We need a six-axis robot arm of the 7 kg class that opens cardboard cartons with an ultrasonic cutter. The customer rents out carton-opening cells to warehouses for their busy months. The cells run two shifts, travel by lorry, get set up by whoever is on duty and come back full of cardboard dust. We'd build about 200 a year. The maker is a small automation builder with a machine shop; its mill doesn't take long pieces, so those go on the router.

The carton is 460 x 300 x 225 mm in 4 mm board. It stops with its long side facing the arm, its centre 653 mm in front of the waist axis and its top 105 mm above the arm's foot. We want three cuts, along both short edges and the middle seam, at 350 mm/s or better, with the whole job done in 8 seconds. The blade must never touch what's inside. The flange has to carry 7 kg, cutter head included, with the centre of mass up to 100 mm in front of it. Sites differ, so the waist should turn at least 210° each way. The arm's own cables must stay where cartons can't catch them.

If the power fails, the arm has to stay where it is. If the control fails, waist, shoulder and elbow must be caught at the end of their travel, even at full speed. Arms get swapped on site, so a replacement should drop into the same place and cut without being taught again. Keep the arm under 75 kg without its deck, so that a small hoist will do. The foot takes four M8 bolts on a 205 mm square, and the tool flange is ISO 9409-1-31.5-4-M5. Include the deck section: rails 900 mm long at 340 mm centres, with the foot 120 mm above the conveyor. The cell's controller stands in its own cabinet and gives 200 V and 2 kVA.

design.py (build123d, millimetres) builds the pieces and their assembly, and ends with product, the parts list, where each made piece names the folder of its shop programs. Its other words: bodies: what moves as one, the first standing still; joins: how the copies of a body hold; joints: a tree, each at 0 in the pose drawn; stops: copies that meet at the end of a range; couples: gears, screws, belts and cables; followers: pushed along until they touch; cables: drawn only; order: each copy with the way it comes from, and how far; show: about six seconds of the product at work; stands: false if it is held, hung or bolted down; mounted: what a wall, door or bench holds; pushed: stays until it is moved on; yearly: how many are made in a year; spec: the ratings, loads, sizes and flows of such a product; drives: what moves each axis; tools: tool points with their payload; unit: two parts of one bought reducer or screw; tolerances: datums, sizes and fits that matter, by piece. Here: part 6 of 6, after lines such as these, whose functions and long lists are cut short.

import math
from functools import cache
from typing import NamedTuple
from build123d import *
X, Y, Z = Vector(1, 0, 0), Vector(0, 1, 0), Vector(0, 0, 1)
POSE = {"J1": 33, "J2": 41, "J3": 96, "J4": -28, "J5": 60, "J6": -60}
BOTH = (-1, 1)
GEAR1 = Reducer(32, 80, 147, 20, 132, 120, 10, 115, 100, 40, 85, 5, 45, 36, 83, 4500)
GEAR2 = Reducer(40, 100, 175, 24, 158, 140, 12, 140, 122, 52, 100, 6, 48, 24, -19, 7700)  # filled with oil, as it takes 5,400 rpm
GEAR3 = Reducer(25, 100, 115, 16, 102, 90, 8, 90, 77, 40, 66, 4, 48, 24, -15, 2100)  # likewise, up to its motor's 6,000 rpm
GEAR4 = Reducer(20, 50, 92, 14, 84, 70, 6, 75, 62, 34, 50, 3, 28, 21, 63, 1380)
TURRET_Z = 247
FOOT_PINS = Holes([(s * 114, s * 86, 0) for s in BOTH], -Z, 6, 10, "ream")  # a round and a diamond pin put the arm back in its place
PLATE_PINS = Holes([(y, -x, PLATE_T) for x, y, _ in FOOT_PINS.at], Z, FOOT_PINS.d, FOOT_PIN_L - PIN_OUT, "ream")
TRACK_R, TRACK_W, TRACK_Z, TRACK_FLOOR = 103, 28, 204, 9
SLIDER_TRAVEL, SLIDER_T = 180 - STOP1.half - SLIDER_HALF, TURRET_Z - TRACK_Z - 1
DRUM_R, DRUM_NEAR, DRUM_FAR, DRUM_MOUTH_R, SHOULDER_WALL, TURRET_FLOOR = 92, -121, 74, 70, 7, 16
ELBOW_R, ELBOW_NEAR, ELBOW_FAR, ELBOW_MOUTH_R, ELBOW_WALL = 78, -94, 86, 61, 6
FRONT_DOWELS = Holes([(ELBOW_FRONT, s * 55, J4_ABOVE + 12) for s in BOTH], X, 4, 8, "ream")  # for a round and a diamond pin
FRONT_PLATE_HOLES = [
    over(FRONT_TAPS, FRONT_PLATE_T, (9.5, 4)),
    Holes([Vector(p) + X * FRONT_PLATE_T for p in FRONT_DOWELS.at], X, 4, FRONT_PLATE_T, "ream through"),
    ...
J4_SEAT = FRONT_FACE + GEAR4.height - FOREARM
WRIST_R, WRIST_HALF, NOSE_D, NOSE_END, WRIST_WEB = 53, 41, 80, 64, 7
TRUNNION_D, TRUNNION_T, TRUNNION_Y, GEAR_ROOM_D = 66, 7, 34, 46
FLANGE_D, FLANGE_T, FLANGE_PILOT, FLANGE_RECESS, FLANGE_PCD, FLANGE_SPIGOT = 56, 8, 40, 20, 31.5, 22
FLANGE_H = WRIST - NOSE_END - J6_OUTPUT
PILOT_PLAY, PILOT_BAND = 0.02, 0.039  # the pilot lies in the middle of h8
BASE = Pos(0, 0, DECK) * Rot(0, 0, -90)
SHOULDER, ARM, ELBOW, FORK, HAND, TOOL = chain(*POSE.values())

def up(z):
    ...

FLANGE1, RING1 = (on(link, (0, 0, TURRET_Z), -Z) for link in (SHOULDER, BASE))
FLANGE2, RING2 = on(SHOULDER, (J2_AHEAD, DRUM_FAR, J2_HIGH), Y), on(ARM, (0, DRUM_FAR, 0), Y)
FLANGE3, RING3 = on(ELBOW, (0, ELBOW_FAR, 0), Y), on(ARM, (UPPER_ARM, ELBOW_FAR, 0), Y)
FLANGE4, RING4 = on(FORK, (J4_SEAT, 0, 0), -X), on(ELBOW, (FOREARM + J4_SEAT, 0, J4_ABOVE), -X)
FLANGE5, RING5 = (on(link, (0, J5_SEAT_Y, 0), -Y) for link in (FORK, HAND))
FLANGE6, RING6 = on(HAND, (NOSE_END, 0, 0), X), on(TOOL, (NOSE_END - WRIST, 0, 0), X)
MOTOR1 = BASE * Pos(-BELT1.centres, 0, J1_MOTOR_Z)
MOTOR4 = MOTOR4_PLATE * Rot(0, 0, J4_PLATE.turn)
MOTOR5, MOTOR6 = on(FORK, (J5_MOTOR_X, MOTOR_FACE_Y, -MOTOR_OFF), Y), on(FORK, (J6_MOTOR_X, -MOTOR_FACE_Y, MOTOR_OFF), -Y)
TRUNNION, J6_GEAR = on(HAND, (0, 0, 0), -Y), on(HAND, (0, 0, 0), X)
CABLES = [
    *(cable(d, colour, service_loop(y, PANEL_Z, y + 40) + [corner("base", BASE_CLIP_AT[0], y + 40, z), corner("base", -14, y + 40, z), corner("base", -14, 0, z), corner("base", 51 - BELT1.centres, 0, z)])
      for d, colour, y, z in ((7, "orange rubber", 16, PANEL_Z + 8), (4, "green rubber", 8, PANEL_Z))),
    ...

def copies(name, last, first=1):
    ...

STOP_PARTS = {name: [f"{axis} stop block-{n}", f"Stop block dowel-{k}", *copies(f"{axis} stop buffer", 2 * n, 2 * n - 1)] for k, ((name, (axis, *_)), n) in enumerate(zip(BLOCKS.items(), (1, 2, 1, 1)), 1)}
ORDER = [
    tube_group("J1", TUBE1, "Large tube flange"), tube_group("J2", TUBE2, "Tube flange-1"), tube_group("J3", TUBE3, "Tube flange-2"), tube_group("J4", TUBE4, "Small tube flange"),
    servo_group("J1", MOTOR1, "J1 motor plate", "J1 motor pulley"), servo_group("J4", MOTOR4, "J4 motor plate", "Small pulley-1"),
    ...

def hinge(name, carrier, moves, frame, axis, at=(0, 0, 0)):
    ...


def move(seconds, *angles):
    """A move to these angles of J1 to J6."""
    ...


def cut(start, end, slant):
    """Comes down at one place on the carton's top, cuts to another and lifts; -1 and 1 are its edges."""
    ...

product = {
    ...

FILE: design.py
    "joints": [
        hinge("J1", "base", "shoulder", BASE, Z, (0, 0, TURRET_Z)),
        hinge("J2", "shoulder", "upper arm", ARM, Y, (0, DRUM_FAR, 0)),
        hinge("J3", "upper arm", "elbow", ELBOW, Y, (0, ELBOW_FAR, 0)),
        hinge("J4", "elbow", "forearm", FORK, X, (J4_SEAT, 0, 0)),
        hinge("J5", "forearm", "wrist", FORK, Y),  # the bare flange's range; with this cutter head the controller keeps it between -90 and 100 degrees
        hinge("J6", "wrist", "tool", HAND, X, (NOSE_END, 0, 0)),
        {**hinge("J1 stop", "base", "J1 stop", BASE, Z, (0, 0, TRACK_Z)), "range": [-SLIDER_TRAVEL, SLIDER_TRAVEL]},
        *(hinge(name, carrier, name, frame, axis) for name, carrier, frame, axis in (
            ("J1 input", "base", RING1, -Z), ("J1 motor", "base", MOTOR1, Z), ("J2 rotor", "shoulder", FLANGE2, Z), ("J3 rotor", "elbow", FLANGE3, Z),
            ("J4 input", "elbow", RING4, -Z), ("J4 motor", "elbow", MOTOR4, Z), ("J5 input", "forearm", FLANGE5, -Z), ("J5 motor", "forearm", MOTOR5, Z),
            ("J6 input", "wrist", FLANGE6, Z), ("J6 cross shaft", "wrist", TRUNNION * up(TRUNNION_Y), -Z), ("J6 motor", "forearm", MOTOR6, -Z))),
    ],
    "followers": [{"joint": "J1 stop", "between": ["J1 stop slider-1", *STOP_PARTS["Turret stop"][2:]], "pushed": True}],
    # J2, J3 and J5 meet their buffers just past their ranges, so those stops are not listed; J4 and J6 have none
    "stops": [{"joint": "J1 stop", "at": -s * SLIDER_TRAVEL, "between": ["J1 stop slider-1", buffer]} for s, buffer in zip(BOTH, STOP_PARTS["Base stop"][2:])],
    "couples": [
        *({"follows": f"{axis} input", "drive": axis, "ratio": -ratio, "between": [f"{axis} wave generator-1", f"{axis} flexspline-1"], "unit": True}
          for axis, ratio in (("J1", GEAR1.ratio), ("J4", GEAR4.ratio), ("J5", 50), ("J6", 50))),
        *({"follows": f"{axis} rotor", "drive": axis, "ratio": ratio, "between": [f"{axis} wave generator-1", f"{axis} circular spline-1"], "unit": True}
          for axis, ratio in (("J2", GEAR2.ratio + 1), ("J3", -GEAR3.ratio - 1))),
        {"follows": "J6 cross shaft", "drive": "J6 input", "ratio": 1, "between": ["Mitre gear-1", "Mitre gear-2"]},
        {"follows": "J1 motor", "drive": "J1 input", "between": ["J1 motor pulley-1", "J1 pulley-1"], "belt": "J1 belt-1"},
        {"follows": "J4 motor", "drive": "J4 input", "between": ["Small pulley-1", "J4 pulley-1"], "belt": "J4 belt-1"},
        {"follows": "J5 motor", "drive": "J5 input", "between": ["Small pulley-2", "J5 pulley-1"], "belt": "J5 belt-1"},
        {"follows": "J6 motor", "drive": "J6 cross shaft", "between": ["Small pulley-3", "Small pulley-4"], "belt": "J6 belt-1"},  # the motor also turns by J5's angle
    ],
    # Rated: the lesser of the reducer's rating and motor x ratio x 0.7; the motors give their watts at 3,000 rpm
    "drives": [
        {"joint": "J1", "by": ["J1 motor-1", "J1 motor rotor-1"], "rated": 150, "peak": 395, "speed": 288, "brake": True},
        {"joint": "J2", "by": ["J2 stator-1", "J2 rotor-1"], "rated": 265, "peak": 550, "speed": 321, "brake": True},
        {"joint": "J3", "by": ["J3 stator-1", "J3 rotor-1"], "rated": 87, "peak": 204, "speed": 356, "brake": True},
        {"joint": "J4", "by": ["J4 motor-1", "J4 motor rotor-1"], "rated": 18, "peak": 52, "speed": 337, "brake": True},
        {"joint": "J5", "by": ["J5 motor-1", "J5 motor rotor-1"], "rated": 18, "peak": 44, "speed": 450, "brake": True},
        {"joint": "J6", "by": ["J6 motor-1", "J6 motor rotor-1"], "rated": 6.9, "peak": 18, "speed": 720, "brake": True, "with": "J5"},
    ],
    "tools": [{"on": "Tool flange-1", "at": TOOL.position, "payload_kg": 7}],  # the cutter head's 2.6 kg are part of these 7, not added to them
    # Each pair of pin holes is reamed in one set-up
    "tolerances": {
        name: {"features": [{"at": Vector(at) - holes.out * 4, "size": "H7", "position": 0.04} for at in holes.at]}
        for name, holes in (("Mounting plate", PLATE_PINS), ("Base", FOOT_PINS), ("Elbow", FRONT_DOWELS), ("Elbow front plate", FRONT_PLATE_HOLES[1]))
    } | {"Tool flange": {"features": [{"at": Vector(0, FLANGE_PILOT - PILOT_PLAY, FLANGE_T + FLANGE_H) / 2, "size": [PILOT_PLAY - PILOT_BAND, PILOT_PLAY]}]}},
    "cables": CABLES,
    "order": ORDER,
    "show": [
        *cut((1, 1), (1, -1), 27),  # the tape along the right edge
        *cut((1, 0), (-1, 0), 0),  # the middle seam
        *cut((-1, 1), (-1, -1), -10),  # the left edge
        move(0.8, 0, 40, 40, 0, 95, -60),  # lifts clear for the next carton
        move(0.7, 33, 33, 96, -28, 60, -60),
        move(0.3, *POSE.values()),
    ],
    "stands": False,
    "mounted": copies("Deck rail", 2) + ["Carton-1"],  # the carton is held by the conveyor's side rails, which are left out
    # The arm's 67 kg, and an estimated 39 of cutter head, deck and mounting plate
    "spec": {"grams": 106000, "volts": 200, "watts": 2000, "mates": [["Tool flange-1", "PCD 31.5"], ["Base-1", "holes 205"]]},
}
